Subject: Outdoor kitchen for next season

Hello,

Our garden-furniture customers want to cook outside for 15 to 20 guests without walking to the house. Please design a wheeled outdoor kitchen: a gas barbecue with a hood, a sink and a drinks cooler in one row. We expect to sell 1,500 a year. Works cost should stay under €1,600, cooler included.

It must fit 3.1 m of terrace and be no deeper than 800 mm, even with the hood and any lid open. Work surfaces should lie between 850 and 1000 mm high. No delivered section may be longer than 1.7 m, and the whole may weigh 200 kg at most without the gas cylinder. It lives outdoors in rain, inland, and is rolled over paving and parked.

The grill needs at least 0.35 m² of cooking area and 18 kW. We also want a 3 kW hob for a 100 N pan, and a way to brown a joint without fat flaring beneath it. Cooks must see the food with the hood shut. Lifting the hood should take no more than 70 N, and it must stay open. Fat must be emptied without tools.

Gas is propane at 37 mbar from a 5 kg cylinder kept inside: 300 mm in diameter, 410 mm high with its regulator, 13 kg full. The hose ends in a G1/4 left-hand nut. Leaked gas must drain away and not reach the cooler's electrics. The gas side will be tested to EN 498.

The sink should hold 12 litres, take a garden hose at 4 bar and drain through a hose. The cooler should hold 50 litres and run on 230 V. The barbecue gets no mains lead, yet its controls must be readable after dark.

People lean on things: allow 200 N down on any side handle and 150 N on the hood handle. Storage compartments for tools should each take 100 N.

Regards,
Purchasing, garden range

**Design reasoning**

**Three boxes, because of the delivery limit**

The 1.7 m limit settles the layout. The row comes to about 2.6 m, so one body is out. A sink and barbecue sharing a carcass would be 565 + 1468 = 2033 mm, also too long. I make three modules, 565, 1468 and 565 mm wide, each on its own castors, and bolt them together on site. With a handle projecting 73 mm at each end the row is 2744 mm long. The worktops lie at 912 mm.

Twelve 75 mm castors carry it. If the ground is so uneven that four take everything, 205 kg with a full cylinder gives 51 kg each, against a rating of 70. The six front ones have brakes, because the rear is awkward to reach. An arch in the floor skirt before each, 150 mm wide and 52 mm high, lets a foot in. When the row is pushed back into place, the castors trail forward and bring their pedals to the arches.

The barbecue stands on a welded frame of 20 x 20 x 1.5 mm tube. The side cabinets are lighter, and need only two folded 2 mm channels under a 1 mm floor.

**Where the hood goes when it opens**

The obvious hinge is on the body's back edge. The hood is 281 mm high, so from a hinge at y = 576 it would swing back to 857. With 36 mm of handle at the front that makes 893 mm, over the 800 allowed. I move the pivots forward and up, to 449 mm from the front and 1026 mm high. The open hood then reaches only 636. The side lid goes further, to about 662, so the greatest depth is 698 mm.

The same pivots hold the hood open. It weighs roughly 10 kg, with its centre of mass some 245 mm ahead of the pivots when shut. Lifting takes about 98 N x 245 / 449 = 53 N. At 92 degrees the centre of mass has passed behind the pivots, and the liner rests on the cover of the rear burner. No spring or stay is needed. The price is the load on that stop: 150 N on the open hood's handle becomes 150 x 452 / 150 = 452 N there.

A 680 x 140 mm window of 4 mm toughened glass shows the food. The pane sits on felt compressed from 4 to 3 mm. A 1.5 mm gap inside each hood end lets the firebox grow 3 mm more than the hood, or run 3 / (1002 x 0.0000173) = 173 K hotter. Whether that's enough is to be tested.

**Six burners and their air**

Four grill burners would have to give 4.5 kW each. My 25 mm tube has 58 ports of 2.5 mm, 285 mm² in all, so that would be 15.8 W/mm². I want to stay below 14 so that the flames don't lift. Six burners at 3.55 kW give 12.5 W/mm² and 21.3 kW together, with heat every 150 mm or so. Folded flame tamers keep fat off the ports. Three rod grates cover 996 x 440 mm, or 0.44 m².

A 4.5 kW infrared burner behind the food does the browning, so the main burners can stay off under a joint. The pan hob is a cast-iron burner of 3.55 kW. It hangs from its well while its injector is fixed to the gas manifold, so sag in the well puts the jet off centre. I make the well of 1.2 mm sheet and add two folded brackets, 294 mm long, which run nearly from wall to wall and also take the pan grate's legs.

**Gas in, gas out**

All burners together take 29.35 kW, about 2.3 kg of propane an hour at 12.8 kWh/kg. The chosen regulator passes 2.5. A rubber hose up to the valves would run through the hot head, under the hob's well. Instead the steel manifold, 20 x 1.5 mm, runs back over the drip tray and down through the cart top, and the hose stays in the cylinder bay.

Propane sinks, so the bay's floor has 20 slots of 80 x 8 mm, about 125 cm², and the back has as many again. The cart's sides are slotted too, but the neighbouring cabinets cover them and I count nothing for them. The cabinets' own inner walls have no slots, to keep gas from the cooler's compressor.

The cylinder's foot ring drops into a sliding holder, which brings the valve out to the user. About 90 mm stays free above the regulator. The ring alone would let the cylinder tip on rough paving, so four uprights on the holder stand round it, 90 mm high and 3 mm clear of its wall. With the holder drawn out and the regulator off, the cylinder is lifted 125 mm to clear them.

**One tray under everything**

Two drip trays would be easier to pull, but they need a rail between them, just where fat falls. I use one tray, 1386 mm wide inside its runners, which slides out by hand. Strips over its runners stop it tipping. A tray this wide can rack if it's pushed far off centre, so it needs a trial from one end.

**Metal and money**

The cost aim decides the sheet. Cabinets, doors and backs are 430 stainless, which has no nickel to pay for and suits an inland garden. I keep 304 for the hood and what meets flame, fat or sink water, and for the fascia, worktops, control panel, gas pipes and handles. Most panels are 0.8 mm, for mass as well as cost.

The worktops are folded from 0.8 mm sheet too, with welded corners. Granite 15 mm thick would weigh 21.7 kg and take the row to 212 kg, 12 over the limit. The bowl's rim stiffens the sink's top, and four ribs are glued under the cooler's. The ribs leave at most 74 mm of sheet free. Someone leaning there with 300 N bends it by 0.00725 x 300 x 74² / 9377 = 1.3 mm, where 9377 N mm is the sheet's stiffness, and a rib by some 0.7 mm. Beside the bowl 111 mm is free, and the same load bends it by 0.00725 x 300 x 111² / 9377 = 2.9 mm, plus what the bowl's rim gives. Both tops are to be tested.

At 1,500 a year, press tools for large panels don't pay. They are laser cut and folded on a press brake, with one inside radius per thickness. Most panels with many like slots go to the turret punch. The flame tamers, 9,000 a year, and the short cross-lighting channels, 6,000, earn blanking dies; the one longer channel is laser cut. Dials and bezels, 12,000 of each, are zinc die castings with draft and even walls. The bowl is deep drawn, with 85 mm corners and sloping walls. Thread-forming screws in plain pilot holes replace nuts in most panel joints.

I buy the cooler, tap, waste, valves, infrared burner, castors, ball slides, glass and thermometer, and design to their fixing faces.

Each dial sits in a clear ring lit by an LED. Eight at 20 mA draw 160 mA from four AA cells, so the barbecue needs no mains.

**Order of building**

The frame comes first, then castors, floor, walls, cylinder holder, drawers, doors and cart top. The head sides follow, then manifold, valves and heat shield as one unit, then hob, fascia, firebox, burners and rear pipe. Every gas joint is soap-tested before the back and control panels close the head. Those panels come off later without disturbing the gas pipes. Hood and tray go on next. The side cabinets are built from the floor up and bolted on, and the cooler slides in from the front.

**Check against the brief**

- Length 2744 mm of 3100, depth 698 mm of 800 with hood and lid open, worktops 912 mm within 850 to 1000, longest section 1468 mm of 1700: met.
- Mass: not shown yet. The 212 kg with granite, less the stone, plus 2.2 kg for ribs, deeper edges, the cylinder's uprights and small parts, gives 212 - 21.7 + 2.2 = 192.5 kg without the cylinder, against 200. That leaves 7.5 kg for errors in my estimate and for what the grease cup adds, so the pieces' masses must be summed from the model and the finished row weighed.
- Grill area 0.44 m², over 0.35: met. Heat of 21.3 kW on the grill and 3.55 kW on the hob: by injector rating, to be tested. The 5 kg cylinder can't keep up even the 18 kW asked for, as said below.
- Browning, and the view through the window: provided, to be tested.
- Hood lift of about 53 N, and staying open: to be tested.
- 100 N pan: to be tested; I estimate 2.6 mm of sag at the burner.
- Side handle: 200 N at one end pulls its M6 screw with 200 x 57.5 / 12.5 = 920 N, or 46 MPa. The thin panel behind it is to be tested, as are the hood's stop and, at 150 N, the hood handle's mounts.
- Storage: the drawer slides are rated at 35 kg; the loaded drawers and cupboard floors are to be tested.
- Fat emptied without tools: met, as no fastener holds the tray. The cup must keep to this.
- Cylinder and hose nut: they fit, with 90 mm free above, 3 mm around and a G1/4 left-hand inlet. Leak drainage, also away from the cooler's electrics, and EN 498: to be tested.
- Sink: 0.097 m² x 160 mm gives about 15 litres of room against 12, and a rubber stopper closes the strainer, which would otherwise let them run out: met. Supply at 4 bar, the stopper's seal and the drain: to be tested.
- Cooler: 60 litres against 50, at 230 V, met.
- Rain, rolling and parking, and dials after dark: to be tested.
- Cost: not costed, so the €1,600 isn't shown; parts and labour must be priced before release. The 430 sheet, the few dies and the bought units serve it.

**Fat that can catch fire**

The grease cup called for below isn't yet in the model that follows. It holds up the release, and so does the question of flame failure.

There are weak spots. One I can't accept at all, and the others stay open. The tray is flat, with no grease cup. Pooled fat can catch fire, so it must drain to a lift-out cup. The tray lies only 5 mm above the cart top, so room for the cup and a fall towards it have to be worked out. No burner has a flame-failure device, which I must settle with the test house early. If it asks for one, the valves must become thermocouple types, which cost more. The burners' air openings can't be adjusted, so burning trials must settle their size. The pane is clamped only at its two ends, so the felt's seal along the long edges needs checking. At full heat 5 kg would last little more than two hours, but so small a cylinder chills and gives only about 1 kg an hour, or 12.8 kW, and that not for long. Its output must be worked out, and the buyer asked about a larger one outside.

design.py (build123d, millimetres) builds the pieces and their assembly, and ends with product, the parts list, where each made piece names the folder of its shop programs. Its other words: bodies: what moves as one, the first standing still; joins: how the copies of a body hold; joints: a tree, each at 0 in the pose drawn; stops: copies that meet at the end of a range; cables: drawn only; order: each copy with the way it comes from, and how far; show: about six seconds of the product at work; along: threaded on before the wire is fixed; in_place: wound, tied or threaded where it sits; carries: the load of its use; yearly: how many are made in a year; spec: the ratings, loads, sizes and flows of such a product; turn: leaves its place by turning. Part 1 of 4:

FILE: design.py
from math import cos, radians, sin, tan

from build123d import *


# ---- Sheet and screws; every inside bend radius is one thickness
SHEET, STOUT, PLATE = 0.8, 1.0, 2.0  # panels; firebox and floors; brackets
BEND = 2 * SHEET
FLANGE = 23
CLEAR, SEAT = 4.8, 12  # holes for M4 screws, and their distance from a panel's face
PILOT, THICK_PILOT, RIVET = 2.7, 3.3, 4.1  # for M4 thin-sheet screws in walls to 1.2 mm; in thicker walls; for 4 mm rivets
VENT_L, VENT_W, VENT_PITCH = 80, 8, (110, 20)
PORT_D, HOSE_D = 80, 38

# ---- The row. The barbecue is drawn about its front centre, each side cabinet about its own
CART_X, CAB_X, DEPTH = 1468 / 2, 565 / 2, 576
PLINTH, FLOOR, APRON, WORKTOP = 58, 118, 842, 912
FACE, CARCASS, REAR = 9, 42, DEPTH - SHEET
PAN_TOP = WORKTOP  # the side cabinets' folded tops are the worktops
SINK, COOLER = Pos(-CART_X - CAB_X, 0, 0), Pos(CART_X + CAB_X, 0, 0)
FLIP = Pos(0, 0, FLOOR + APRON) * Rot(0, 180, 0)  # one outer side serves both ends
FIX_Y = (110, 310, 510)
TIE_Y, TIE_Z, TIE_PLATE_Z = 560, 73, 872

# ---- Castors
WHEEL_D, WHEEL_W, TRAIL, CASTOR_H = 75, 32, 25, 95
CASTOR_Y, CAB_CASTOR_X, CART_CASTOR_X = (100, 520), 187, 610
CASTOR_HOLES = (54, 42)  # plate of a 75 mm swivel castor
CASTOR_PILOT = 4.0  # DIN 7975, for a 4.8 tapping screw in 2 mm sheet
FOOT_ARCH = 150, 104  # a slot whose upper half opens the front skirt for a foot on the brake
TUBE, TUBE_WALL, WELD_VENT = 20, 1.5, 5
RAIL_X, RAIL_Y, CROSS_X = 680, (50, 555), (200, 550, 670)

# ---- Side cabinets
POST, BAR_H = 83, 24
GRAB_D, GRAB_R, GRAB_OUT, GRAB_SPAN, GRAB_Z, RING_H = 25, 48, 73, 480, 868, 3
GRAB_WALL = 1.5
BOWL_W, BOWL_L, BOWL_R, BOWL_Y = 305, 360, 85, 277
BOWL_DEEP, BOWL_LIP, BOWL_RIM, WASTE_D = 160, 5, 18, 90  # for a 90 mm basket waste
WASTE_DIP = 3.5  # the strainer lies below the floor
WASTE_Z = PAN_TOP + SHEET - BOWL_DEEP - WASTE_DIP
TAP = Pos(-192, 510, WORKTOP) * Rot(0, 0, -55)
TAP_BODY, TAP_LEVER, TAP_SHANK, TAP_PLATE, G12 = 75, 35, 40, 3, 20.96  # G1/2 shank
SPOUT_RISE, SPOUT_R, SPOUT_ARC = 195, 75, 155
AERATOR = Plane(Pos(SPOUT_R, 0, SPOUT_RISE) * Rot(0, SPOUT_ARC, 0) * Pos(-SPOUT_R, 0, 0))
CAB_PORT_Z, BACK_SPLIT = 250, 700
FRIDGE = Pos(-28, FACE, 135)
FRIDGE_W, FRIDGE_H, FRIDGE_DOOR, FRIDGE_DISPLAY = 420, 660, 40, 53
FRIDGE_D, FRIDGE_PIVOT = 480, (198, 13)
GLASS_W, GLASS_H = 320, 560

# ---- Doors and drawers, each drawn about the middle of its lower front edge
GAP, TOP_GAP, DOOR_T = 3, 4, 28
DOOR_Z = FLOOR + GAP
SINK_DOOR_W, SINK_DOOR_H = 477, 717
DOOR_W, DOOR_H, DRAWER_W, DRAWER_H = 486, 527, 487, 262
GRIP_LIP, GRIP_H, GRIP_DEEP = 13, 39, 22
GRIP_RETURN = 6  # the lip's edge is turned in for the fingers
PIN_D, PIN_IN, PIN_Y = 6, 12, 8
PULL_D, PULL_L, PULL_OUT, PULL_POSTS = 20, 300, 35, 230
PLUG_H, POST_SPIGOT = 2, 8
PULL_TUBE = PULL_L - 2 * PLUG_H
SINK_DOOR = Pos(POST + GAP - CAB_X + SINK_DOOR_W / 2, FACE, DOOR_Z)
PULL = Pos(180, 0, 358)
DOOR_X = (DRAWER_W + DOOR_W) / 2 + 2.5
DOORS = [Pos(side * DOOR_X, FACE, DOOR_Z) for side in (-1, 1)]
DRAWERS = [Pos(0, FACE, DOOR_Z + level * (DRAWER_H + GAP)) for level in (0, 1)]
HINGE_X, HINGE_Y = DOOR_X + DOOR_W / 2 - PIN_IN, FACE + PIN_Y
SINK_HINGE_X = POST + GAP + PIN_IN - CAB_X

# ---- Inside the cart
CART_TOP = DOOR_Z + DOOR_H + TOP_GAP
DIVIDER_X, CATCH_X, CATCH_Z, BACK_TOP = 225, 258, 540, CART_TOP - 21
SLIDE_T, SLIDE_WALL, SLIDE_L, SLIDE_TRAVEL, SLIDE_Y = 12.7, 1.5, 450, 330, 46  # 45 mm ball slide
BOX_X, BOX_Z, BOX_H = DIVIDER_X - SLIDE_T, 30, 150
HOLDER, HOLDER_X, HOLDER_TOP, HOLDER_HOLE = Pos(478, 0, 0), 185, 185, 250
HOLDER_Y = SLIDE_Y + SLIDE_L / 2
BOTTLE_R, UPRIGHT_X, UPRIGHT_H = 150, 40, 90  # low enough to lift the cylinder out under the cart top
CART_PORTS = [(-620, 400), (620, 400)]
TOP_PORT_X, TOP_PORT_Y, HOSE_PORT = 665, 530, 32
FLOOR_VENTS = [(378, 130), (378, 470)]  # leaked propane sinks out of the cylinder bay

# ---- Barbecue head
HEAD_X = 730
WEB_X = HEAD_X - SHEET
DECK_Y, PANEL_Z, PANEL_TOP = 85, 699, 838
TRAY_Z, TRAY_TOP, TRAY_Y = 663, 687, 44
TRAY_X, TRAY_BACK, TRAY_RAIL = 693, 490, 682
TRAY_FLOOR, TRAY_END, TRAY_RIB, TRAY_LIP = 657, TRAY_BACK + 10, 12, 12
TRAY_MID, KEEPER_Z = (TRAY_Y + TRAY_END) / 2, TRAY_RAIL + 2
DIAL_X, DIAL_Z = [-560, -410, -260, -110, 40, 207, 367, 520], 784
DIAL_D, DIAL_H, DIAL_Y, BEZEL_D, BEZEL_H = 58, 35, 2, 80, 10
STEM_D, STEM_FLAT, BEZEL_SCREW, LAMP_UP = 8, 6, 16, 22  # 8 mm D shaft of a gas valve
HUB_Z, HUB_L = 16, 16
BEZEL_WELL, BEZEL_FLOOR, GLOW_WALL = 32.5, 1.2, 2  # the bezel's well holds a clear ring
SWITCH, OPENER, OPENER_SCREW = (-634, 765), (-692, 762), 32
GAS_D, GAS_WALL, GAS_PORT, GAS_Y, GAS_Z, GAS_R = 20, 1.5, 5, 42, 756, 40
GAS_RUN = [(-600, GAS_Y, GAS_Z), (TOP_PORT_X, GAS_Y, GAS_Z), (TOP_PORT_X, TOP_PORT_Y, GAS_Z), (TOP_PORT_X, TOP_PORT_Y, 630)]
GAS_BRACKET_X = (-585, -15, 600)
G14, G14_PITCH = 13.16, 1.337  # G1/4 left-hand hose thread, EN 16129
PIPE_D, PIPE_R, UNION_D, UNION_THREAD, UNION_SOCKET = 10, 30, 14, 7, 5  # M14 x 1 compression joints, DIN 2353 10LL
SHIELD_Y = 72
BURNER_D, BURNER_Y, BURNER_L, TAIL, PORT = 25, 85, 427, 30, 2.5
PORT_Y, PORT_LEAN, AIR_Y, AIR_D = range(100, 360, 9), 50, 25, 10
BURNER_TILT, BURNER_LIFT = 20, 19  # a burner's tail lifts so far, and its neck rises in the firebox's slot
CHANNEL_Y = (420, 390)
LID_X, LID_W, LID_Y, LID_H = DIAL_X[7], 300, (88, 564), 12
LID_DEEP, LID_OPEN, ROD = 22, 106, 6
LID_PIN = (530, WORKTOP - LID_DEEP / 2)
LID_STOP = tuple((Pos(0, *LID_PIN) * Rot(-LID_OPEN, 0, 0) * Pos(0, 28, -(LID_DEEP + ROD) / 2)).position)[1:]  # the lid's tail swings against a rod
WELL_X, WELL_Z, HOB_Y, HOB_SCREW, HOB_SEAT, HOB_RING = LID_W / 2 + 1, 845, 325, 43, 68, 74
WELL_T = 1.2  # the well carries burner and pan, and keeps the burner in line with its injector
HOB = Pos(LID_X, HOB_Y, WELL_Z)
HOB_D, HOB_DROP, HOB_NECK, HOB_SEAT_DEEP, HOB_TAP, RING_BORE, RING_PORT = 100, WELL_Z - DIAL_Z, 160, 6, 10, 60, 3

# ---- Firebox and hood, drawn about their own centre line
FIRE_X = -185
FIRE = Pos(FIRE_X, 0, 0)
BOX_HALF, RIM_X, RIM_Y, RIM_Z = 501, 515, (70, 574), 922
WALL_Y, LEDGE, GRATE_Z, TAMER_Z, FIRE_BOTTOM = (100, 544), 15, 900, 845, 720
FIRE_MID = sum(WALL_Y) / 2
GRATE_BARS = (WALL_Y[0] + LEDGE / 2, WALL_Y[1] - LEDGE / 2)
ROD_PITCH, GRATES = 20, [(-350, 15), (0, 20), (350, 15)]  # centre and rod count
TAMER_W, TAMER_H, TAMER_L = 120, 25, 410
COMB_Y, TOOTH_H = (WALL_Y[0] + 2 * LEDGE, WALL_Y[1] - 2 * LEDGE - STOUT), 15
SCREEN_Y, SCREEN_KNEE, SCREEN_PEAK = 549, 1050, (478, 1126)
RACK_Y, RACK_Z, RACK_D, RAIL_D = range(380, 471, 18), 1060, 5, 8  # RACK_Z is the underside of rods and rails
GRILL_X, GRILL_Z, COVER_X, COVER_TOP, FEED = 240, 988, 320, 1046, (215, 560)  # rear burner
HOOD_X, HOOD_Y, HOOD_Z, HOOD_TOP, HOOD_BACK = 520, 66, 924, 1205, 478
KNEE, BROW = (HOOD_Y, 1015), (205, HOOD_TOP)
PIVOT = (449, 1026)
LINER, HOOD_OPEN = 20, 91.9
STANDOFF, JOURNAL = 16.5, 3.5  # 1.5 of room inside each hood end lets the hot firebox grow
SLOPE = (Vector(0, *BROW) - Vector(0, *KNEE)).normalized()
WINDOW = Plane(Vector(0, *KNEE) + SLOPE * 105, x_dir=(1, 0, 0), z_dir=Vector(1, 0, 0).cross(SLOPE))
WINDOW_W, WINDOW_H = 680, 140
PANE_W, PANE_H, PANE_T, GASKET = WINDOW_W + 20, WINDOW_H + 20, 4, 4
SQUEEZED = 0.75 * GASKET
PANE_Z = -SHEET - SQUEEZED
HANDLE_D, HANDLE_Z, MOUNT_X = 32, 973, 363
COLLAR_D = 39
SOCKET, SOCKET_D, MOUNT_SCREW, HANDLE_SCREW = 20, HANDLE_D + 0.5, 48, 4
HANDLE_L = 2 * (MOUNT_X + SOCKET - 1)

LEFT, RIGHT, FRONT, BACK, DOWN, UP = (-1, 0, 0), (1, 0, 0), (0, -1, 0), (0, 1, 0), (0, 0, -1), (0, 0, 1)
CUT = Mode.SUBTRACT


def places(way, xs, ys, zs):
    """A grid of places whose z axes point one way."""
    xs, ys, zs = ([v] if isinstance(v, (int, float)) else v for v in (xs, ys, zs))
    return [Plane((x, y, z), z_dir=way).location for x in xs for y in ys for z in zs]


def both(value, centre=0):
    return centre - value, centre + value


def within(frames, pattern):
    return [frame * place for frame in frames for place in pattern]


def mirrored(pattern):
    return [Plane((-p.origin.X, p.origin.Y, p.origin.Z), z_dir=(-p.z_dir.X, p.z_dir.Y, p.z_dir.Z)).location for p in map(Plane, pattern)]


def paired(pattern):
    return mirrored(pattern) + pattern


def castors(x):
    return [Pos(side, y, 0) * Rot(0, 0, turn) for y, turn in zip(CASTOR_Y, (180, 0)) for side in both(x)]


def slide_pair(x, z):
    return [Pos(-x, SLIDE_Y, z), Pos(x, SLIDE_Y, z) * Rot(0, 180, 0)]


# ---- Places of repeated pieces
CASTORS = within([SINK, COOLER], castors(CAB_CASTOR_X)) + castors(CART_CASTOR_X)
CHANNELS = [Pos(x, 0, 0) for x in both(CAB_CASTOR_X)]
DRAWER_SLIDES = [slide_pair(DIVIDER_X, drawer.position.Z + BOX_Z + 45) for drawer in DRAWERS]
HOLDER_SLIDES = slide_pair(HOLDER_X + SLIDE_T, HOLDER_TOP - 30)
SLIDES = DRAWER_SLIDES[0] + DRAWER_SLIDES[1] + within([HOLDER], HOLDER_SLIDES)
TRACK_HOLES, CARRIAGE_HOLES = places(RIGHT, SLIDE_WALL, both(192, SLIDE_L / 2), 0), places(LEFT, SLIDE_T - SLIDE_WALL, both(160, SLIDE_L / 2), 0)
DIALS = [Plane((x, FACE, DIAL_Z), x_dir=RIGHT, z_dir=FRONT).location for x in DIAL_X]
BURNERS = [Pos(x, BURNER_Y, DIAL_Z) for x in DIAL_X[:6]]
MOUTHS = [x - FIRE_X for x in DIAL_X[:6]]
CROSSINGS = [Pos(x, CHANNEL_Y[k % 2], DIAL_Z + BURNER_D / 2) for k, x in enumerate(DIAL_X[:5])]
STAYS = [FRIDGE * Pos(x, FRIDGE_D, 345) for x in both(150)]
GRABS = places(RIGHT, CAB_X, both(GRAB_SPAN / 2, DEPTH / 2), GRAB_Z)
PIVOTS = paired(places(RIGHT, BOX_HALF, *PIVOT))
GROMMET = Pos(-GRILL_X - 50, FEED[1] + 1, RIM_Z)  # beside the rear burner, clear of its heat
PADS = places(UP, both(470), HOOD_Y + 12, HOOD_Z)
POSTS = within([PULL], places(FRONT, 0, 0, both(PULL_POSTS / 2)))
IGNITERS = [HOB * Pos(-58, 0, WELL_T), FIRE * Plane((-GRILL_X - 12, SCREEN_Y, GRILL_Z), x_dir=RIGHT, z_dir=FRONT).location]
SINK_CATCH = Pos(CAB_X - SEAT, CARCASS, 740)
CATCHES = [Pos(x, CARCASS, CATCH_Z) for x in both(CATCH_X)]
BATTERY = Plane((-450, REAR, 540), x_dir=RIGHT, z_dir=FRONT).location
SINK_PORTS = places(BACK, (0, TAP.position.X), DEPTH, CAB_PORT_Z)  # waste hose and garden hose
FUSE = Plane((-540, DEPTH, 580), x_dir=RIGHT, z_dir=BACK).location
HOSE_PORTS = places(UP, both(TOP_PORT_X), TOP_PORT_Y, CART_TOP) + places(FRONT, -TOP_PORT_X, SHIELD_Y, GAS_Z)
GAS_BRACKETS = [Pos(x, 0, 0) for x in GAS_BRACKET_X]
CLIP_Y, CLIP_Z, CLIP_H = (440, 160), 700, 12
CLIPS = [Plane((SHEET - WEB_X, y, CLIP_Z), x_dir=BACK, z_dir=RIGHT).location for y in CLIP_Y]
TIE_PLATES = [Pos(x, DEPTH, TIE_PLATE_Z) for x in both(CART_X)]

# ---- Screw patterns: each place lies under a head, with z pointing out of it
CASTOR_SCREWS = places(DOWN, both(CASTOR_HOLES[0] / 2), both(CASTOR_HOLES[1] / 2), CASTOR_H - 2.5)
CHANNEL_SCREWS = places(UP, both(56), (80, 500), FLOOR)
FOOT_SCREWS = places(UP, CAB_X - SEAT, FIX_Y, FLOOR + SHEET)
CAP_SCREWS = places(DOWN, CAB_X - SEAT, FIX_Y, APRON - SHEET)
BACK_SCREWS = places(BACK, CAB_X - SEAT, DEPTH, (140, 410, BACK_SPLIT - 20))
HATCH_SCREWS = places(BACK, CAB_X - SEAT, DEPTH, (BACK_SPLIT + 20, 820))
BAR_SCREWS = places(DOWN, both(180), 25, APRON - SHEET)
STAY_FEET = places(BACK, 0, PLATE, both(62))
STAY_SCREWS = [Plane((stay.position.X, DEPTH, stay.position.Z), z_dir=BACK).location for stay in STAYS]
TIE_SCREWS = places(RIGHT, SHEET - CAB_X, 110, (250, 550))
PLATE_SCREWS = paired(places(BACK, both(17, CART_X), DEPTH + PLATE, both(10, TIE_PLATE_Z)))
FRAME_SCREWS = places(UP, (-450, 0, 450), RAIL_Y, FLOOR)
SIDE_SCREWS = places(UP, CART_X - SEAT, FIX_Y, FLOOR + SHEET)
DIVIDER_SCREWS = places(UP, DIVIDER_X + SEAT, FIX_Y, FLOOR + SHEET)
TOP_SCREWS = places(UP, DIVIDER_X + SEAT, FIX_Y[::2], CART_TOP)
HINGE_SCREWS = places(UP, HINGE_X, (54, 90), CART_TOP + PLATE)
HEAD_SCREWS = places(DOWN, CART_X - 17, (130, 480), CART_TOP - 2 * SHEET)
CART_BACK_SCREWS = places(BACK, (DIVIDER_X + SEAT, CART_X - SEAT), DEPTH, (150, 600))
TRACK_RIVETS, BOX_RIVETS = ([within(pair, pattern) for pair in DRAWER_SLIDES] for pattern in (TRACK_HOLES, CARRIAGE_HOLES))
BRACKET_RIVETS, HOLDER_RIVETS = within(HOLDER_SLIDES, TRACK_HOLES), within(HOLDER_SLIDES, CARRIAGE_HOLES)
DRAWER_SCREWS = places(BACK, both(BOX_X - SEAT), DOOR_T + SHEET, (BOX_Z + 22, BOX_Z + BOX_H - 18))
RUNNER_SCREWS = places(UP, HOLDER_X + SLIDE_T + 15, both(160, HOLDER_Y), FLOOR + PLATE)
REAR_SCREWS = places(BACK, CART_X - 17, DEPTH, (680, 780))
PANEL_SCREWS = places(RIGHT, HEAD_X, 24, (PANEL_Z + 14, PANEL_TOP - 12))
FASCIA_SCREWS = places(RIGHT, HEAD_X, (24, 64), 880)
SHIELD_SCREWS = places(RIGHT, WEB_X, SHIELD_Y + SEAT, (720, 815))
KEEPER_SCREWS = places(RIGHT, WEB_X, both(150, TRAY_MID), KEEPER_Z - 11)
GAS_SCREWS = places(BACK, -16, SHIELD_Y + SHEET, both(10, GAS_Z))
WELL_SCREWS = places(RIGHT, WEB_X + WELL_T, both(170, FIRE_MID), 897)
FIREBOX_SCREWS = places(LEFT, BOX_HALF - PLATE, both(170, FIRE_MID), 888)
SCREEN_SCREWS = places(BACK, BOX_HALF - SEAT - PLATE, SCREEN_Y + STOUT, (945, 1020))
SILL_SCREWS = places(UP, both(420), SCREEN_Y + SEAT, RIM_Z + STOUT)
COVER_SCREWS = places(BACK, both(COVER_X + 14), SCREEN_Y + 2 * STOUT, both(35, GRILL_Z))
GRILL_SCREWS = places(FRONT, both(GRILL_X + 14), SCREEN_Y, both(30, GRILL_Z))
GUARD_SCREWS = places(FRONT, -GRILL_X - 60, SCREEN_Y - SHEET, both(20, GRILL_Z))
IGNITER_SCREW = places(UP, -14, 0, 1)
TAIL_SCREW = places(UP, 0, BURNER_L - 11, 1)
CROSSING_SCREWS = [Pos(x, crossing.position.Y, crossing.position.Z + SHEET) for k, crossing in enumerate(CROSSINGS) for x in DIAL_X[k:k + 2]]
BATTERY_SCREWS = places(UP, both(40), 0, 2)
OPENER_SCREWS = places(FRONT, OPENER[0], FACE - 3, both(OPENER_SCREW, OPENER[1]))
RETAINER_SCREWS = within([WINDOW.location], places(DOWN, PANE_W / 2 + 18, both(50), -LINER - 2 * SHEET))
BEZEL_SCREWS = places(UP, both(BEZEL_SCREW), 0, 2 * BEZEL_FLOOR)
HOB_SCREWS = places(UP, 0, both(HOB_SCREW), WELL_T)
MOUNT_BOLTS = paired(places(BACK, MOUNT_X + MOUNT_SCREW, HOOD_Y + SHEET, HANDLE_Z))
COLLAR_SCREWS = paired(places(DOWN, MOUNT_X + HANDLE_SCREW, 0, HANDLE_Z - COLLAR_D / 2))
TIE_BOLTS = paired(places(RIGHT, CART_X + STOUT, TIE_Y, TIE_Z))


# ---- Features
def beside(points, distance):
    """The line that runs at a distance to the left of a bent line."""
    points = [Vector(p) for p in points]
    lefts = [Vector(UP).cross(b - a).normalized() for a, b in zip(points, points[1:])]
    return [p + (a + b) * (distance / (1 + a.dot(b))) for p, a, b in zip(points, lefts[:1] + lefts, lefts + lefts[-1:])]


def fold(axis, span, points, t=SHEET):
    """Folded sheet that spans along an axis. The points trace one face, and the metal lies to their left."""
    plane = {"x": Plane.YZ.offset(span[0]), "y": Plane.XZ.offset(-span[1]), "z": Plane.XY.offset(span[0])}[axis]
    corners = [Vector(p) for p in points]
    inward = [(b - a).cross(c - b).Z > 0 for a, b, c in zip(corners, corners[1:], corners[2:])]
    with BuildSketch(plane) as section:
        Polygon(*corners, *beside(points, t)[::-1], align=None)
        for near, far, turn in zip(corners[1:], beside(points, t)[1:], inward):
            fillet(section.vertices().sort_by_distance(near)[0], 2 * t if turn else t)
            fillet(section.vertices().sort_by_distance(far)[0], t if turn else 2 * t)
    extrude(section.sketch, span[1] - span[0], dir=plane.z_dir)


def inset(low, high, t=SHEET):
    """The flat between two bends."""
    return low + 2 * t, high - 2 * t


def block(xs, ys, zs, mode=Mode.ADD):
    with Locations((xs[0], ys[0], zs[0])):
        Box(xs[1] - xs[0], ys[1] - ys[0], zs[1] - zs[0], align=Align.MIN, mode=mode)


def prism(plane, points, depth, mode=Mode.ADD):
    with BuildSketch(plane) as outline:
        Polygon(*points, align=None)
    extrude(outline.sketch, depth, dir=plane.z_dir, mode=mode)


def peg(pattern, d, length, mode=Mode.ADD):
    with Locations(*pattern):
        Cylinder(d / 2, length, align=(Align.CENTER, Align.CENTER, Align.MIN), mode=mode)

def turned(points, plane=Plane.XY, mode=Mode.ADD, blend=0):
    """A profile of (radius, height) revolved about the plane's normal."""
    with BuildSketch(Plane(plane.origin, x_dir=plane.x_dir, z_dir=-plane.y_dir)) as profile:
        Polygon(*points, align=None)
        if blend:
            fillet([v for v in profile.vertices() if v.X > 0.1 and v.Y > 0.1], blend)
    revolve(profile.sketch, Axis(plane.origin, plane.z_dir), mode=mode)


def holes(pattern, d, reach=5):
    with Locations(*pattern):
        Cylinder(d / 2, 2 * reach, mode=CUT)


def slots(plane, centres, length, width):
    with BuildSketch(plane) as cuts:
        with Locations(*centres):
            SlotOverall(length, width)
    extrude(cuts.sketch, 3, both=True, mode=CUT)


def vents(plane, centres, columns, rows):
    slots(plane, [Vector(c) + p.position for c in centres for p in GridLocations(*VENT_PITCH, columns, rows).local_locations], VENT_L, VENT_W)


def tube_along(path, d, wall):
    with BuildSketch(Plane(path @ 0, z_dir=path % 0)) as section:
        Circle(d / 2)
        if wall:
            Circle(d / 2 - wall, mode=CUT)
    sweep(section.sketch, path)


def other_hand(part):
    return mirror(part, Plane.YZ)


def seen_from(frame, pattern):
    return within([frame.inverse()], pattern)


BACK_PLANE = Plane.XZ.offset(-DEPTH)


# ---- Side cabinets
def floor_pan(x, castor_x):
    fold("x", inset(-x, x, STOUT), [(DEPTH, FLOOR - 20), (DEPTH, FLOOR), (FACE, FLOOR), (FACE, PLINTH)], STOUT)
    fold("y", inset(FACE, DEPTH, STOUT), [(x, PLINTH), (x, FLOOR), (-x, FLOOR), (-x, PLINTH)], STOUT)
    holes(places(RIGHT, both(x), TIE_Y, TIE_Z), 6.6)
    slots(Plane.XZ.offset(-FACE), [(foot, PLINTH) for foot in both(castor_x)], *FOOT_ARCH)

def make_cabinet_floor():
    with BuildPart() as floor:
        floor_pan(CAB_X, CAB_CASTOR_X)
        holes(paired(FOOT_SCREWS), PILOT)
        holes(within(CHANNELS, CHANNEL_SCREWS), CLEAR)
        holes(places(UP, SINK_HINGE_X, HINGE_Y, FLOOR), PIN_D + 0.3)
    return floor.part


def make_castor_channel():
    top = FLOOR - STOUT - PLATE
    with BuildPart() as channel:
        fold("y", (55, 565), [(-66, top), (-44, top), (-44, CASTOR_H), (44, CASTOR_H), (44, top), (66, top)], PLATE)
        holes(CHANNEL_SCREWS, THICK_PILOT)
        holes(within([Pos(0, y, 0) for y in CASTOR_Y], CASTOR_SCREWS), CASTOR_PILOT)
    return channel.part


def cabinet_side(front):
    edge = CAB_X - FLANGE
    fold("z", inset(FLOOR, APRON), [*front, (CAB_X, REAR), (edge, REAR)])
    fold("y", inset(CARCASS, REAR), [(edge, FLOOR), (CAB_X, FLOOR), (CAB_X, APRON), (edge, APRON)])
    holes(FOOT_SCREWS + CAP_SCREWS, CLEAR)
    holes(BACK_SCREWS + HATCH_SCREWS, PILOT)


def make_outer_side():
    with BuildPart() as side:
        cabinet_side([(CAB_X - POST, CARCASS), (CAB_X - POST, FACE), (CAB_X, FACE)])
        holes(within([FLIP], mirrored(BACK_SCREWS + HATCH_SCREWS[:1])), PILOT)
    return side.part


def inner_side():
    cabinet_side([(CAB_X - FLANGE, CARCASS), (CAB_X, CARCASS)])
    holes(mirrored(TIE_SCREWS), CLEAR)


def catch_window(place):
    with Locations(place):
        Box(10, 6, 36, mode=CUT)


def make_sink_inner_side():
    with BuildPart() as side:
        inner_side()
        catch_window(SINK_CATCH)
    return side.part


def make_cooler_inner_side():
    with BuildPart() as side:
        inner_side()
    return other_hand(side.part)


def top_pan(side):
    lip = CAB_X - FLANGE
    fold("x", inset(-CAB_X, CAB_X), [(DEPTH, APRON), (DEPTH, PAN_TOP), (0, PAN_TOP), (0, APRON + BEND)])
    fold("x", both(CAB_X - POST), [(0, GRAB_Z), (0, APRON), (32, APRON)])
    fold("y", inset(0, DEPTH), [(CAB_X, APRON + BEND), (CAB_X, PAN_TOP), (-CAB_X, PAN_TOP), (-CAB_X, APRON + BEND)])
    fold("y", inset(CARCASS, REAR), [(lip, APRON), (CAB_X, APRON), (CAB_X, GRAB_Z)])
    fold("y", inset(CARCASS, REAR), [(-CAB_X, GRAB_Z), (-CAB_X, APRON), (-lip, APRON)])
    holes(paired(CAP_SCREWS) + seen_from(COOLER if side > 0 else SINK, PLATE_SCREWS), PILOT)
    holes(GRABS if side > 0 else mirrored(GRABS), 6.6)


def make_cooler_top():
    with BuildPart() as top:
        top_pan(1)
        holes(BAR_SCREWS, PILOT)
    return top.part


def bowl_outline(grow, z, depth, mode=Mode.ADD):
    with BuildSketch(Plane((0, BOWL_Y, z))) as outline:
        RectangleRounded(BOWL_W + 2 * grow, BOWL_L + 2 * grow, BOWL_R + grow)
    extrude(outline.sketch, depth, mode=mode)


def make_sink_top():
    with BuildPart() as top:
        top_pan(-1)
        bowl_outline(BOWL_LIP + 1, PAN_TOP - 2, 4, CUT)
        holes([TAP], 23)
        holes(places(UP, SINK_HINGE_X, HINGE_Y, APRON), PIN_D + 0.3)
    return top.part


def make_top_rib():  # stiffens the cooler's worktop from below
    top = PAN_TOP - 2 * SHEET
    with BuildPart() as rib:
        fold("y", (36, 572), [(-28, top), (-14, top), (-14, top - 20), (14, top - 20), (14, top), (28, top)])
    return rib.part


def bowl_form(grow):
    """The room in the bowl, grown by a thickness, under a slab that lies on the rim."""
    rim = PAN_TOP + SHEET - grow
    with BuildPart() as form:
        with BuildSketch(Plane((0, BOWL_Y, rim))):
            RectangleRounded(BOWL_W + 2 * grow, BOWL_L + 2 * grow, BOWL_R + grow)
        extrude(amount=-BOWL_DEEP, taper=4)
        fillet(form.edges().group_by(Axis.Z)[0], 30 + grow)
        turned([(0, 0), (76, 0), (62, -WASTE_DIP), (0, -WASTE_DIP)], Plane((0, BOWL_Y, rim - BOWL_DEEP)))
        fillet(form.edges().filter_by(GeomType.CIRCLE).filter_by(lambda e: e.is_closed), 10)
        bowl_outline(150, rim, 30)
        fillet([e for e in form.edges().filter_by_position(Axis.Z, rim - 0.1, rim + 0.1) if abs(e.center().X) < BOWL_W / 2 + 5 and abs(e.center().Y - BOWL_Y) < BOWL_L / 2 + 5], BOWL_LIP - grow)
    return form.part


def make_bowl():
    with BuildPart() as bowl:
        add(bowl_form(SHEET))
        add(bowl_form(0), mode=CUT)
        bowl_outline(BOWL_RIM, PAN_TOP + 10, -BOWL_DEEP - 20, Mode.INTERSECT)
        holes(places(UP, 0, BOWL_Y, WASTE_Z), WASTE_D)
    return bowl.part


def back_panel(low, high, screws):
    block(both(CAB_X - 1), (REAR, DEPTH), inset(low, high))
    fold("x", both(CAB_X - FLANGE - 2), [(DEPTH - 15, low), (DEPTH, low), (DEPTH, high), (DEPTH - 15, high)])
    holes(paired(screws), CLEAR)


def make_cooler_back():
    with BuildPart() as back:
        back_panel(FLOOR, APRON, BACK_SCREWS + HATCH_SCREWS[1:])
        vents(BACK_PLANE, [(x, z) for x in both(110) for z in (CAB_PORT_Z, 700)], 1, 7)
        holes(places(BACK, 0, DEPTH, CAB_PORT_Z), PORT_D)
        holes(STAY_SCREWS, CLEAR)
    return back.part


def make_sink_back():
    with BuildPart() as back:
        back_panel(FLOOR, BACK_SPLIT, BACK_SCREWS)
        holes(SINK_PORTS, PORT_D)
    return back.part


def make_sink_hatch():
    with BuildPart() as back:
        back_panel(BACK_SPLIT + 1, APRON, HATCH_SCREWS)
    return back.part


def make_port_cap():
    r = PORT_D / 2
    with BuildPart() as cap:
        turned([(HOSE_D / 2, 0), (r - 3, 0), (r - 3, -3), (r, -3), (r + 1.5, -SHEET), (r, -SHEET), (r, 0), (r + 5, 0), (r + 4, 2), (HOSE_D / 2, 2)])
        with PolarLocations(0, 2, angular_range=180):
            Box(PORT_D - 14, 2, 6, mode=CUT)
    return cap.part


def make_front_bar():
    with BuildPart() as bar:
        fold("x", (-CAB_X, CAB_X - POST), [(CARCASS - 2, APRON), (FACE, APRON), (FACE, APRON - BAR_H), (FACE + 9, APRON - BAR_H)])
        holes(BAR_SCREWS, CLEAR)
    return bar.part


def make_cooler_bracket():
    rise = REAR - FACE - FRIDGE_D - PLATE
    with BuildPart() as bracket:
        fold("x", both(12.5), [(0, 72), (0, 48), (rise, 48), (rise, -48), (0, -48), (0, -72)], PLATE)
        holes(STAY_FEET, CLEAR)
        holes(places(BACK, 0, rise, 0), THICK_PILOT)
    return bracket.part


GRAB_REACH = GRAB_OUT - RING_H - GRAB_D / 2


def make_side_handle():
    with BuildPart() as handle:
        with BuildLine() as path:
            FilletPolyline((0, -GRAB_SPAN / 2), (GRAB_REACH, -GRAB_SPAN / 2), (GRAB_REACH, GRAB_SPAN / 2), (0, GRAB_SPAN / 2), radius=GRAB_R)
        tube_along(path.wire(), GRAB_D, GRAB_WALL)
    return handle.part


def make_handle_insert():
    with BuildPart() as insert:
        turned([(3, 0), (9.45, 0), (10.95, 1.5), (10.95, 9), (3, 9)])  # the chamfer takes the weld, which is dressed flush
    return insert.part


def make_trim_ring():
    with BuildPart() as ring:
        turned([(3.3, 0), (18, 0), (18, RING_H - 1), (17, RING_H), (3.3, RING_H)])
    return ring.part


# ---- Doors and drawers
def pin_holes(x, height):
    holes(places(UP, x, PIN_Y, (0, height)), PIN_D + 0.3, 2)


def make_sink_door():
    x = SINK_DOOR_W / 2
    with BuildPart() as door:
        fold("x", inset(-x, x), [(DOOR_T, SINK_DOOR_H), (0, SINK_DOOR_H), (0, 0), (DOOR_T, 0)])
        fold("z", inset(0, SINK_DOOR_H), [(-x, DOOR_T), (-x, 0), (x, 0), (x, DOOR_T)])
        pin_holes(PIN_IN - x, SINK_DOOR_H)
        holes(POSTS, 5.5)
    return door.part


def grip_front(width, height):
    """The lip hangs in front of a hollow that the fingers hook into; the end flanges are notched to a V."""
    x, ledge, lip, roof, back = width / 2, height - GRIP_H, height - GRIP_LIP + SHEET, height - SHEET, DOOR_T - 2 * SHEET
    fold("x", inset(-x, x), [(GRIP_RETURN, lip), (SHEET, lip), (SHEET, roof), (back, roof), (back, ledge), (0, ledge), (0, 0), (DOOR_T, 0)])
    fold("z", inset(0, ledge), [(-x, DOOR_T), (-x, 0), (x, 0), (x, DOOR_T)])
    for end in (-x, x - SHEET):
        prism(Plane.YZ.offset(end), [(DOOR_T, ledge - BEND), (DOOR_T, height), (BEND, height), (BEND, height - GRIP_LIP - 2), (GRIP_DEEP, ledge), (GRIP_DEEP, ledge - BEND)], SHEET)


def make_right_door():
    with BuildPart() as door:
        grip_front(DOOR_W, DOOR_H)
        pin_holes(DOOR_W / 2 - PIN_IN, DOOR_H)
    return door.part


def make_left_door():
    return other_hand(make_right_door())


def make_drawer_front():
    with BuildPart() as front:
        grip_front(DRAWER_W, DRAWER_H)
    return front.part


def liner(width, height):
    block(both(width / 2 - SHEET), (DOOR_T - SHEET, DOOR_T), (SHEET, height - SHEET))


def make_sink_door_liner():
    with BuildPart() as plate:
        liner(SINK_DOOR_W, SINK_DOOR_H)
        holes(within([Pos(0, DOOR_T, 0)], POSTS), 16)
    return plate.part


def make_door_liner():
    with BuildPart() as plate:
        liner(DOOR_W, DOOR_H)
    return plate.part


def make_drawer_liner():
    with BuildPart() as plate:
        liner(DRAWER_W, DRAWER_H)
        holes(DRAWER_SCREWS, PILOT)
    return plate.part


def make_drawer_box():
    top, back, edge = BOX_Z + BOX_H, SLIDE_Y - FACE + SLIDE_L, BOX_X - FLANGE
    with BuildPart() as box:
        fold("y", inset(DOOR_T, back), [(-BOX_X - 9, top), (-BOX_X, top), (-BOX_X, BOX_Z), (BOX_X, BOX_Z), (BOX_X, top), (BOX_X + 9, top)])
        fold("x", inset(-BOX_X, BOX_X), [(back - FLANGE, BOX_Z), (back, BOX_Z), (back, top)])
        fold("x", both(edge - 2), [(DOOR_T, BOX_Z + FLANGE), (DOOR_T, BOX_Z), (back - BEND, BOX_Z)])
        fold("z", inset(BOX_Z, top), [(edge, DOOR_T), (BOX_X, DOOR_T), (BOX_X, back - BEND)])
        fold("z", inset(BOX_Z, top), [(-BOX_X, back - BEND), (-BOX_X, DOOR_T), (-edge, DOOR_T)])
        holes(DRAWER_SCREWS, CLEAR)
        holes(seen_from(DRAWERS[0], BOX_RIVETS[0]), RIVET)
    return box.part


def make_door_pin():
    r = PIN_D / 2
    with BuildPart() as pin:
        turned([(0, -5), (r - 0.5, -5), (r, -4.5), (r, 0), (5.5, 0), (5.5, GAP), (r, GAP), (r, GAP + 4.5), (r - 0.5, GAP + 5), (0, GAP + 5)])
    return pin.part


def make_hinge_bracket():
    with BuildPart() as bracket:
        with BuildSketch(Plane.XY.offset(CART_TOP)):
            with Locations((0, 54)):
                RectangleRounded(16, 88, 4)
        extrude(amount=PLATE)
        holes(seen_from(Pos(HINGE_X, 0, 0), HINGE_SCREWS), CLEAR)
        holes(places(UP, 0, HINGE_Y, CART_TOP), PIN_D + 0.3)
    return bracket.part


def make_pull_bar():
    with BuildPart() as bar:
        Cylinder(PULL_D / 2, PULL_TUBE)
        Hole(PULL_D / 2 - GAS_WALL)
        peg(places(BACK, 0, 0, both(PULL_POSTS / 2)), POST_SPIGOT, PULL_D, CUT)
    return bar.part


POST_L = PULL_OUT - PULL_D / 2


def make_pull_post():
    with BuildPart() as post:
        turned([(0, 14), (2.1, 14), (2.1, 11), (2.5, 11), (2.5, 0), (7, 0), (7, POST_L), (3.95, POST_L), (3.95, POST_L + 3.5), (3.45, POST_L + 4), (0, POST_L + 4)])
    return post.part


def make_tube_plug():
    r = PULL_D / 2
    with BuildPart() as plug:
        turned([(0, -PLUG_H), (r, -PLUG_H), (r, 0), (r - GAS_WALL - 0.05, 0), (r - GAS_WALL - 0.05, 4.5), (r - GAS_WALL - 0.55, 5), (0, 5)])
    return plug.part


# ---- Cart
FRAME_Z = FLOOR - STOUT - TUBE / 2
CROSS_L = RAIL_Y[1] - RAIL_Y[0] - TUBE


def square_tube(plane, length):
    with BuildSketch(plane) as section:
        RectangleRounded(TUBE, TUBE, 2 * TUBE_WALL)
        offset(amount=-TUBE_WALL, mode=CUT)
    extrude(section.sketch, length / 2, both=True)


def make_long_rail():
    with BuildPart() as rail:
        square_tube(Plane.YZ, 2 * RAIL_X)
        holes([Pos(screw.position.X, 0, TUBE / 2) for screw in FRAME_SCREWS[::2]], THICK_PILOT)
    return rail.part


def make_cross_rail():
    with BuildPart() as rail:
        square_tube(Plane.XZ, CROSS_L)
        holes([Pos(0, 0, TUBE / 2)], WELD_VENT)
    return rail.part


def make_castor_plate():
    with BuildPart() as plate:
        with BuildSketch(Plane.XY.offset(CASTOR_H)):
            RectangleRounded(CROSS_X[2] - CROSS_X[1], 70, 4)
        extrude(amount=PLATE)
        holes(CASTOR_SCREWS, CASTOR_PILOT)
    return plate.part


def make_cart_floor():
    with BuildPart() as floor:
        floor_pan(CART_X, CART_CASTOR_X)
        vents(Plane.XY.offset(FLOOR), FLOOR_VENTS, 2, 5)
        holes(FRAME_SCREWS, CLEAR)
        holes(paired(SIDE_SCREWS + DIVIDER_SCREWS) + within([HOLDER], paired(RUNNER_SCREWS)), PILOT)
        holes(places(UP, both(HINGE_X), HINGE_Y, FLOOR), PIN_D + 0.3)
    return floor.part


def make_cart_right_side():
    edge, top = CART_X - FLANGE, CART_TOP - SHEET
    with BuildPart() as side:
        fold("z", inset(FLOOR, top), [(edge, CARCASS), (CART_X, CARCASS), (CART_X, REAR), (edge, REAR)])
        fold("y", inset(CARCASS, REAR), [(edge, FLOOR), (CART_X, FLOOR), (CART_X, top), (edge, top)])
        vents(Plane.YZ.offset(CART_X), [(FIX_Y[1], 180), (FIX_Y[1], 595)], 4, 3)
        holes(SIDE_SCREWS + HEAD_SCREWS, CLEAR)
        holes(HINGE_SCREWS + CART_BACK_SCREWS + within([COOLER], TIE_SCREWS), PILOT)
    return side.part


def make_cart_left_side():
    return other_hand(make_cart_right_side())


def make_right_divider():
    edge, top = DIVIDER_X + FLANGE, CART_TOP - SHEET
    with BuildPart() as wall:
        fold("z", inset(FLOOR, top), [(edge, REAR), (DIVIDER_X, REAR), (DIVIDER_X, CARCASS), (CATCH_X + 14, CARCASS)])
        fold("y", inset(CARCASS, REAR), [(edge, top), (DIVIDER_X, top), (DIVIDER_X, FLOOR), (edge, FLOOR)])
        holes(DIVIDER_SCREWS, CLEAR)
        holes(TRACK_RIVETS[0] + TRACK_RIVETS[1], RIVET)
        holes(TOP_SCREWS + CART_BACK_SCREWS, PILOT)
        catch_window(CATCHES[1])
    return wall.part


def make_left_divider():
    return other_hand(make_right_divider())


def make_cart_back():
    with BuildPart() as back:
        block(both(CART_X - 1), (REAR, DEPTH), (FLOOR, BACK_TOP))
        vents(BACK_PLANE, [(HOLDER.position.X, 190), (HOLDER.position.X, 550)], 2, 5)
        holes([place for x, z in CART_PORTS for place in places(BACK, x, DEPTH, z)], PORT_D)
        holes(paired(CART_BACK_SCREWS), CLEAR)
        holes(within([BATTERY], BATTERY_SCREWS), PILOT)
        holes([FUSE], 13)
    return back.part


def make_cart_top():
    with BuildPart() as top:
        fold("x", both(CART_X - 1), [(DEPTH, BACK_TOP + 1), (DEPTH, CART_TOP), (CARCASS - SHEET, CART_TOP), (CARCASS - SHEET, BACK_TOP + 1)])
        holes(HOSE_PORTS, HOSE_PORT)
        holes(paired(TOP_SCREWS + HINGE_SCREWS + HEAD_SCREWS), CLEAR)
    return top.part


def make_cylinder_holder():
    with BuildPart() as tray:
        fold("y", inset(SLIDE_Y, SLIDE_Y + SLIDE_L, PLATE), [(HOLDER_X, HOLDER_TOP - 55), (HOLDER_X, HOLDER_TOP), (-HOLDER_X, HOLDER_TOP), (-HOLDER_X, HOLDER_TOP - 55)], PLATE)
        fold("x", inset(-HOLDER_X, HOLDER_X, PLATE), [(SLIDE_Y + SLIDE_L, HOLDER_TOP - 25), (SLIDE_Y + SLIDE_L, HOLDER_TOP), (SLIDE_Y, HOLDER_TOP), (SLIDE_Y, HOLDER_TOP - 25)], PLATE)
        holes(places(UP, 0, HOLDER_Y, HOLDER_TOP), HOLDER_HOLE)
        holes(HOLDER_RIVETS, RIVET)
    return tray.part


def make_cylinder_upright():  # drawn about the cylinder's foot; four keep it from tipping
    front = BOTTLE_R + 3
    with BuildPart() as upright:
        fold("x", both(UPRIGHT_X), [(front, UPRIGHT_H), (front, 0), (front + 48, 0)], PLATE)
    return upright.part

def make_slide_bracket():
    x = HOLDER_X + SLIDE_T
    with BuildPart() as bracket:
        fold("y", both(SLIDE_L / 2, HOLDER_Y), [(x, HOLDER_TOP - 6), (x, FLOOR), (x + 26, FLOOR)], PLATE)
        holes(RUNNER_SCREWS, CLEAR)
        holes(BRACKET_RIVETS, RIVET)
    return bracket.part


def make_joining_plate():
    with BuildPart() as plate:
        with BuildSketch(Plane.XZ):
            RectangleRounded(64, 40, 4)
            with GridLocations(34, 20, 2, 2):
                SlotOverall(9, CLEAR, mode=CUT)
        extrude(amount=-PLATE)
    return plate.part

# ---- Barbecue head
def head_side(top):
    rail = TRAY_X + 2.5
    fold("z", (CART_TOP + BEND, top), [(WEB_X, TRAY_Y), (WEB_X, REAR), (WEB_X - FLANGE, REAR)])
    fold("y", (100, 550), [(rail + 5, CART_TOP), (WEB_X, CART_TOP), (WEB_X, APRON)])
    fold("y", (TRAY_Y + 2, 550), [(rail, TRAY_RAIL), (rail, CART_TOP), (rail + 14, CART_TOP)])  # the rail runs on past the hinge bracket
    block((WEB_X - SHEET, WEB_X), (FACE + 3, TRAY_Y), (PANEL_Z, top))
    vents(Plane.YZ.offset(WEB_X), [(FIX_Y[1], 775)], 3, 6)
    holes(SHIELD_SCREWS + KEEPER_SCREWS, CLEAR)
    holes(HEAD_SCREWS + PANEL_SCREWS + FASCIA_SCREWS + REAR_SCREWS + PLATE_SCREWS, PILOT)


def make_head_right_side():
    with BuildPart() as side:
        head_side(WORKTOP - 2 * WELL_T)
        holes(WELL_SCREWS, PILOT)
    return side.part


DECK_SPAN = (DECK_Y + 1, LID_Y[1])


def make_head_left_side():
    lip = BOX_HALF + STOUT - FIRE_X
    with BuildPart() as side:
        head_side(WORKTOP - BEND)
        fold("y", DECK_SPAN, [(WEB_X, APRON + 20), (WEB_X, WORKTOP), (lip, WORKTOP), (lip, 875)])
        holes(within([FIRE.inverse()], FIREBOX_SCREWS), PILOT)
        holes(mirrored(CLIPS), CLEAR)
    return other_hand(side.part)


def make_rear_panel():
    with BuildPart() as panel:
        fold("x", both(HEAD_X), [(DEPTH, CART_TOP + 1), (DEPTH, WORKTOP), (LID_Y[1] + 3, WORKTOP)])
        vents(BACK_PLANE, [(0, 725), (0, 840)], 12, 3)
        holes(paired(REAR_SCREWS) + PLATE_SCREWS, CLEAR)
    return panel.part


def make_fascia():
    with BuildPart() as fascia:
        fold("x", inset(-HEAD_X, HEAD_X), [(DECK_Y, WORKTOP - 9), (DECK_Y, WORKTOP), (0, WORKTOP), (0, APRON), (25, APRON)])
        fold("z", inset(APRON, WORKTOP), [(-HEAD_X, DECK_Y), (-HEAD_X, 0), (HEAD_X, 0), (HEAD_X, DECK_Y)])
        holes(paired(FASCIA_SCREWS), CLEAR)
    return fascia.part


def make_control_panel():
    with BuildPart() as panel:
        fold("x", inset(-HEAD_X, HEAD_X), [(CARCASS - 12, PANEL_TOP), (FACE, PANEL_TOP), (FACE, PANEL_Z), (CARCASS - 12, PANEL_Z)])
        fold("z", inset(PANEL_Z, PANEL_TOP), [(-HEAD_X, CARCASS), (-HEAD_X, FACE), (HEAD_X, FACE), (HEAD_X, CARCASS)])
        holes(DIALS, 12)
        holes(within(DIALS, BEZEL_SCREWS) + paired(PANEL_SCREWS), CLEAR)
        holes(within(DIALS, [Pos(0, LAMP_UP)]), 5)
        holes(places(FRONT, SWITCH[0], FACE, SWITCH[1]), 19.2)
        holes(OPENER_SCREWS, PILOT)
    return panel.part


def make_heat_shield():  # it carries the fascia's deck under the firebox's front rim
    x, top = WEB_X - SHEET, WORKTOP - SHEET
    with BuildPart() as shield:
        fold("z", (PANEL_Z + BEND, PANEL_TOP), [(-x, SHIELD_Y + FLANGE), (-x, SHIELD_Y), (x, SHIELD_Y), (x, SHIELD_Y + FLANGE)])
        fold("x", inset(-x, x), [(SHIELD_Y + 10, top), (SHIELD_Y, top), (SHIELD_Y, PANEL_Z + BEND)])
        fold("x", (BEND - x, TOP_PORT_X - HOSE_PORT / 2), [(SHIELD_Y, GAS_Z), (SHIELD_Y, PANEL_Z), (SHIELD_Y + FLANGE, PANEL_Z)])
        block(both(HOSE_PORT / 2, TOP_PORT_X), both(3, SHIELD_Y), (PANEL_Z, GAS_Z + HOSE_PORT / 2), CUT)  # it slides on over the manifold's leg
        slots(Plane.XZ.offset(-SHIELD_Y), [(dial + 8, DIAL_Z) for dial in DIAL_X], 48, 24)
        holes(HOSE_PORTS, HOSE_PORT)
        holes(within(GAS_BRACKETS, GAS_SCREWS), CLEAR)
        holes(paired(SHIELD_SCREWS), PILOT)
    return shield.part


def tray_floor():
    """The underside of the tray: two ribs stiffen it, and pass over the cart top's screws."""
    ribs = [(x + k * TRAY_RIB, TRAY_FLOOR + TRAY_RIB * (k == 0)) for x in both(DIVIDER_X + SEAT) for k in (-1, 0, 1)]
    return [(-TRAY_X, TRAY_FLOOR), *ribs, (TRAY_X, TRAY_FLOOR)]


def make_drip_tray():
    runner = [(TRAY_X, TRAY_RAIL), (TRAY_X + TRAY_LIP, TRAY_RAIL)]
    with BuildPart() as tray:
        fold("y", (TRAY_Y + SHEET, TRAY_END - SHEET), [*[(-x, z) for x, z in runner[::-1]], *tray_floor(), *runner])
    return tray.part


def make_tray_wall():  # seam-welded across each end of the tray
    top = TRAY_RAIL - BEND
    with BuildPart() as wall:
        prism(Plane.XZ.offset(-SHEET), [(-TRAY_X, top), *tray_floor(), (TRAY_X, top)], SHEET)
        fold("x", inset(-TRAY_X, TRAY_X), [(TRAY_LIP, TRAY_RAIL), (0, TRAY_RAIL), (0, top - 5)])
    return wall.part


def make_tray_keeper():  # lies over the tray's runner, so that the tray can't tip when drawn
    x, top = WEB_X - SHEET, KEEPER_Z + PLATE
    with BuildPart() as keeper:
        fold("y", (TRAY_Y + 2, TRAY_END - 2), [(x, top - 21), (x, top), (TRAY_X + 2, top)], PLATE)
        holes(KEEPER_SCREWS, THICK_PILOT)
    return keeper.part


def make_tray_front():
    with BuildPart() as front:
        fold("x", both(HEAD_X), [(TRAY_Y, TRAY_Z + 4), (TRAY_Y, TRAY_TOP), (FACE, TRAY_TOP), (FACE, TRAY_Z), (FACE + 9, TRAY_Z)])
        slots(Plane.XY.offset(TRAY_TOP), [(x, FACE + 20) for x in range(-540, 541, 135)], 100, VENT_W)
    return front.part


def stem_section(grow):
    with BuildSketch(Plane.XY.offset(HUB_Z)) as section:
        Circle(STEM_D / 2 + grow)
        with Locations((0, STEM_D / 2 - STEM_FLAT - grow)):
            Rectangle(2 * STEM_D, STEM_D, align=(Align.CENTER, Align.MAX), mode=CUT)
    return section.sketch


def make_dial():
    r = DIAL_D / 2
    with BuildPart() as dial:
        turned([(r - 2, 0), (r, 0), (r - 0.2, 6), (r - 1, 7), (r - 1.5, DIAL_H - 5), (r - 5, DIAL_H), (20.5, DIAL_H), (20, DIAL_H - 0.6), (0, DIAL_H - 0.6),
                (0, HUB_Z), (6.2, HUB_Z), (6.6, DIAL_H - 3.5), (7.5, DIAL_H - 2.5), (r - 6, DIAL_H - 2.5), (r - 3.5, DIAL_H - 6), (r - 2.8, 5)], blend=0.5)
        extrude(stem_section(0.55), HUB_L, taper=1.4, mode=CUT)  # seat of the spring clip
        with BuildSketch(Plane.XY.offset(DIAL_H - 0.6)):  # pointer
            with Locations((0, 15)):
                Rectangle(4, 8)
        extrude(amount=0.6, taper=10)
    return dial.part


def make_bezel():
    r, well = BEZEL_D / 2, BEZEL_WELL
    with BuildPart() as bezel:
        turned([(6, 0), (well + 1.6, 0), (well + 1.9, 6.5), (well + 2.9, 6.5), (r - 2.2, 2.5), (r - 2, 0), (r, 0), (r - 0.2, 3), (r - 5, BEZEL_H), (well + 0.3, BEZEL_H), (well, BEZEL_FLOOR), (6, BEZEL_FLOOR)], blend=0.4)
        holes(BEZEL_SCREWS, 4.5, 3)
        holes([Pos(0, LAMP_UP)], 6, 3)
    return bezel.part


def make_light_ring():  # its rim glows between dial and bezel; the lamp stands in its floor
    r, floor = BEZEL_WELL - 0.2, 2 * BEZEL_FLOOR
    with BuildPart() as ring:
        turned([(6, BEZEL_FLOOR), (r, BEZEL_FLOOR), (r - 0.1, BEZEL_H), (r - GLOW_WALL, BEZEL_H), (r - GLOW_WALL - 0.1, floor), (6, floor)], blend=0.5)
        holes(BEZEL_SCREWS, 4.5, 3)
        holes([Pos(0, LAMP_UP)], 6, 3)
    return ring.part


def opener_hood(wall):
    """The hood of the opener, or with a wall the room in it, which is open toward the bottle."""
    with BuildPart() as hood:
        for z, tip, top, low in ((0, (36, 12), (14, 18), -9), (24 - wall, (21, -1.5), (10, 1.5), -8.5)):
            low -= wall * (3 - z / 20)
            half = [(tip[0] - (tip[1] - low) * tan(radians(30)), low), tip, top]
            with BuildSketch(Plane.XY.offset(z)):
                Polygon(*half, *[(-x, y) for x, y in half[::-1]], align=None)
                if wall:
                    offset(amount=-wall, kind=Kind.INTERSECTION)
        loft()
    return hood.part


def make_bottle_opener():
    hood, room = opener_hood(0), opener_hood(2.5)
    with BuildPart() as opener:
        with BuildSketch():
            with Locations((0, -18)):
                Circle(23)
            Polygon((-19, -28), (19, -28), (26, -8), (-26, -8), align=None)
            with Locations((0, OPENER_SCREW - 9)):
                SlotOverall(36, 18, rotation=90)
        extrude(amount=3, taper=3)
        add(hood)
        with BuildSketch(Plane.XY.offset(3)):  # the ridge that the cap bears on
            with Locations((0, -21)):
                SlotOverall(28, 5)
        extrude(amount=4, taper=10)
        add(room, mode=CUT)
        holes(places(UP, 0, both(OPENER_SCREW), 0), CLEAR)
    return opener.part


# ---- Gas train
def make_manifold():  # its leg runs back over the tray and down into the cylinder bay, so no hose lies in the head
    with BuildPart() as rail:
        with BuildLine() as path:
            FilletPolyline(*GAS_RUN, radius=GAS_R)
        tube_along(path.wire(), GAS_D, GAS_WALL)
        peg(places(UP, DIAL_X, GAS_Y, GAS_Z), GAS_PORT, GAS_D, CUT)
    return rail.part


def make_manifold_bracket():  # the right one is welded on; the tube can grow through the other two
    with BuildPart() as bracket:
        fold("z", both(18, GAS_Z), [(0, GAS_Y - 18), (0, SHIELD_Y), (-25, SHIELD_Y)], PLATE)
        holes(places(RIGHT, 0, GAS_Y, GAS_Z), GAS_D + 0.3)
        holes(GAS_SCREWS, THICK_PILOT)
    return bracket.part


def make_gas_inlet():  # G1/4 left-hand male thread, ISO 228, for a propane hose to EN 16129
    spigot, r = GAS_D / 2 - GAS_WALL - 0.05, G14 / 2
    with BuildPart() as inlet:
        turned([(3.5, -6), (spigot - 0.5, -6), (spigot, -5.5), (spigot, 0), (GAS_D / 2, 0), (GAS_D / 2, 8), (r, 8), (r, 21), (r - 1, 22), (3.5, 22)])
    return inlet.part


JET_Y, FLAME_Y = BURNER_Y + 8, BURNER_Y + PORT_Y[0] + 4
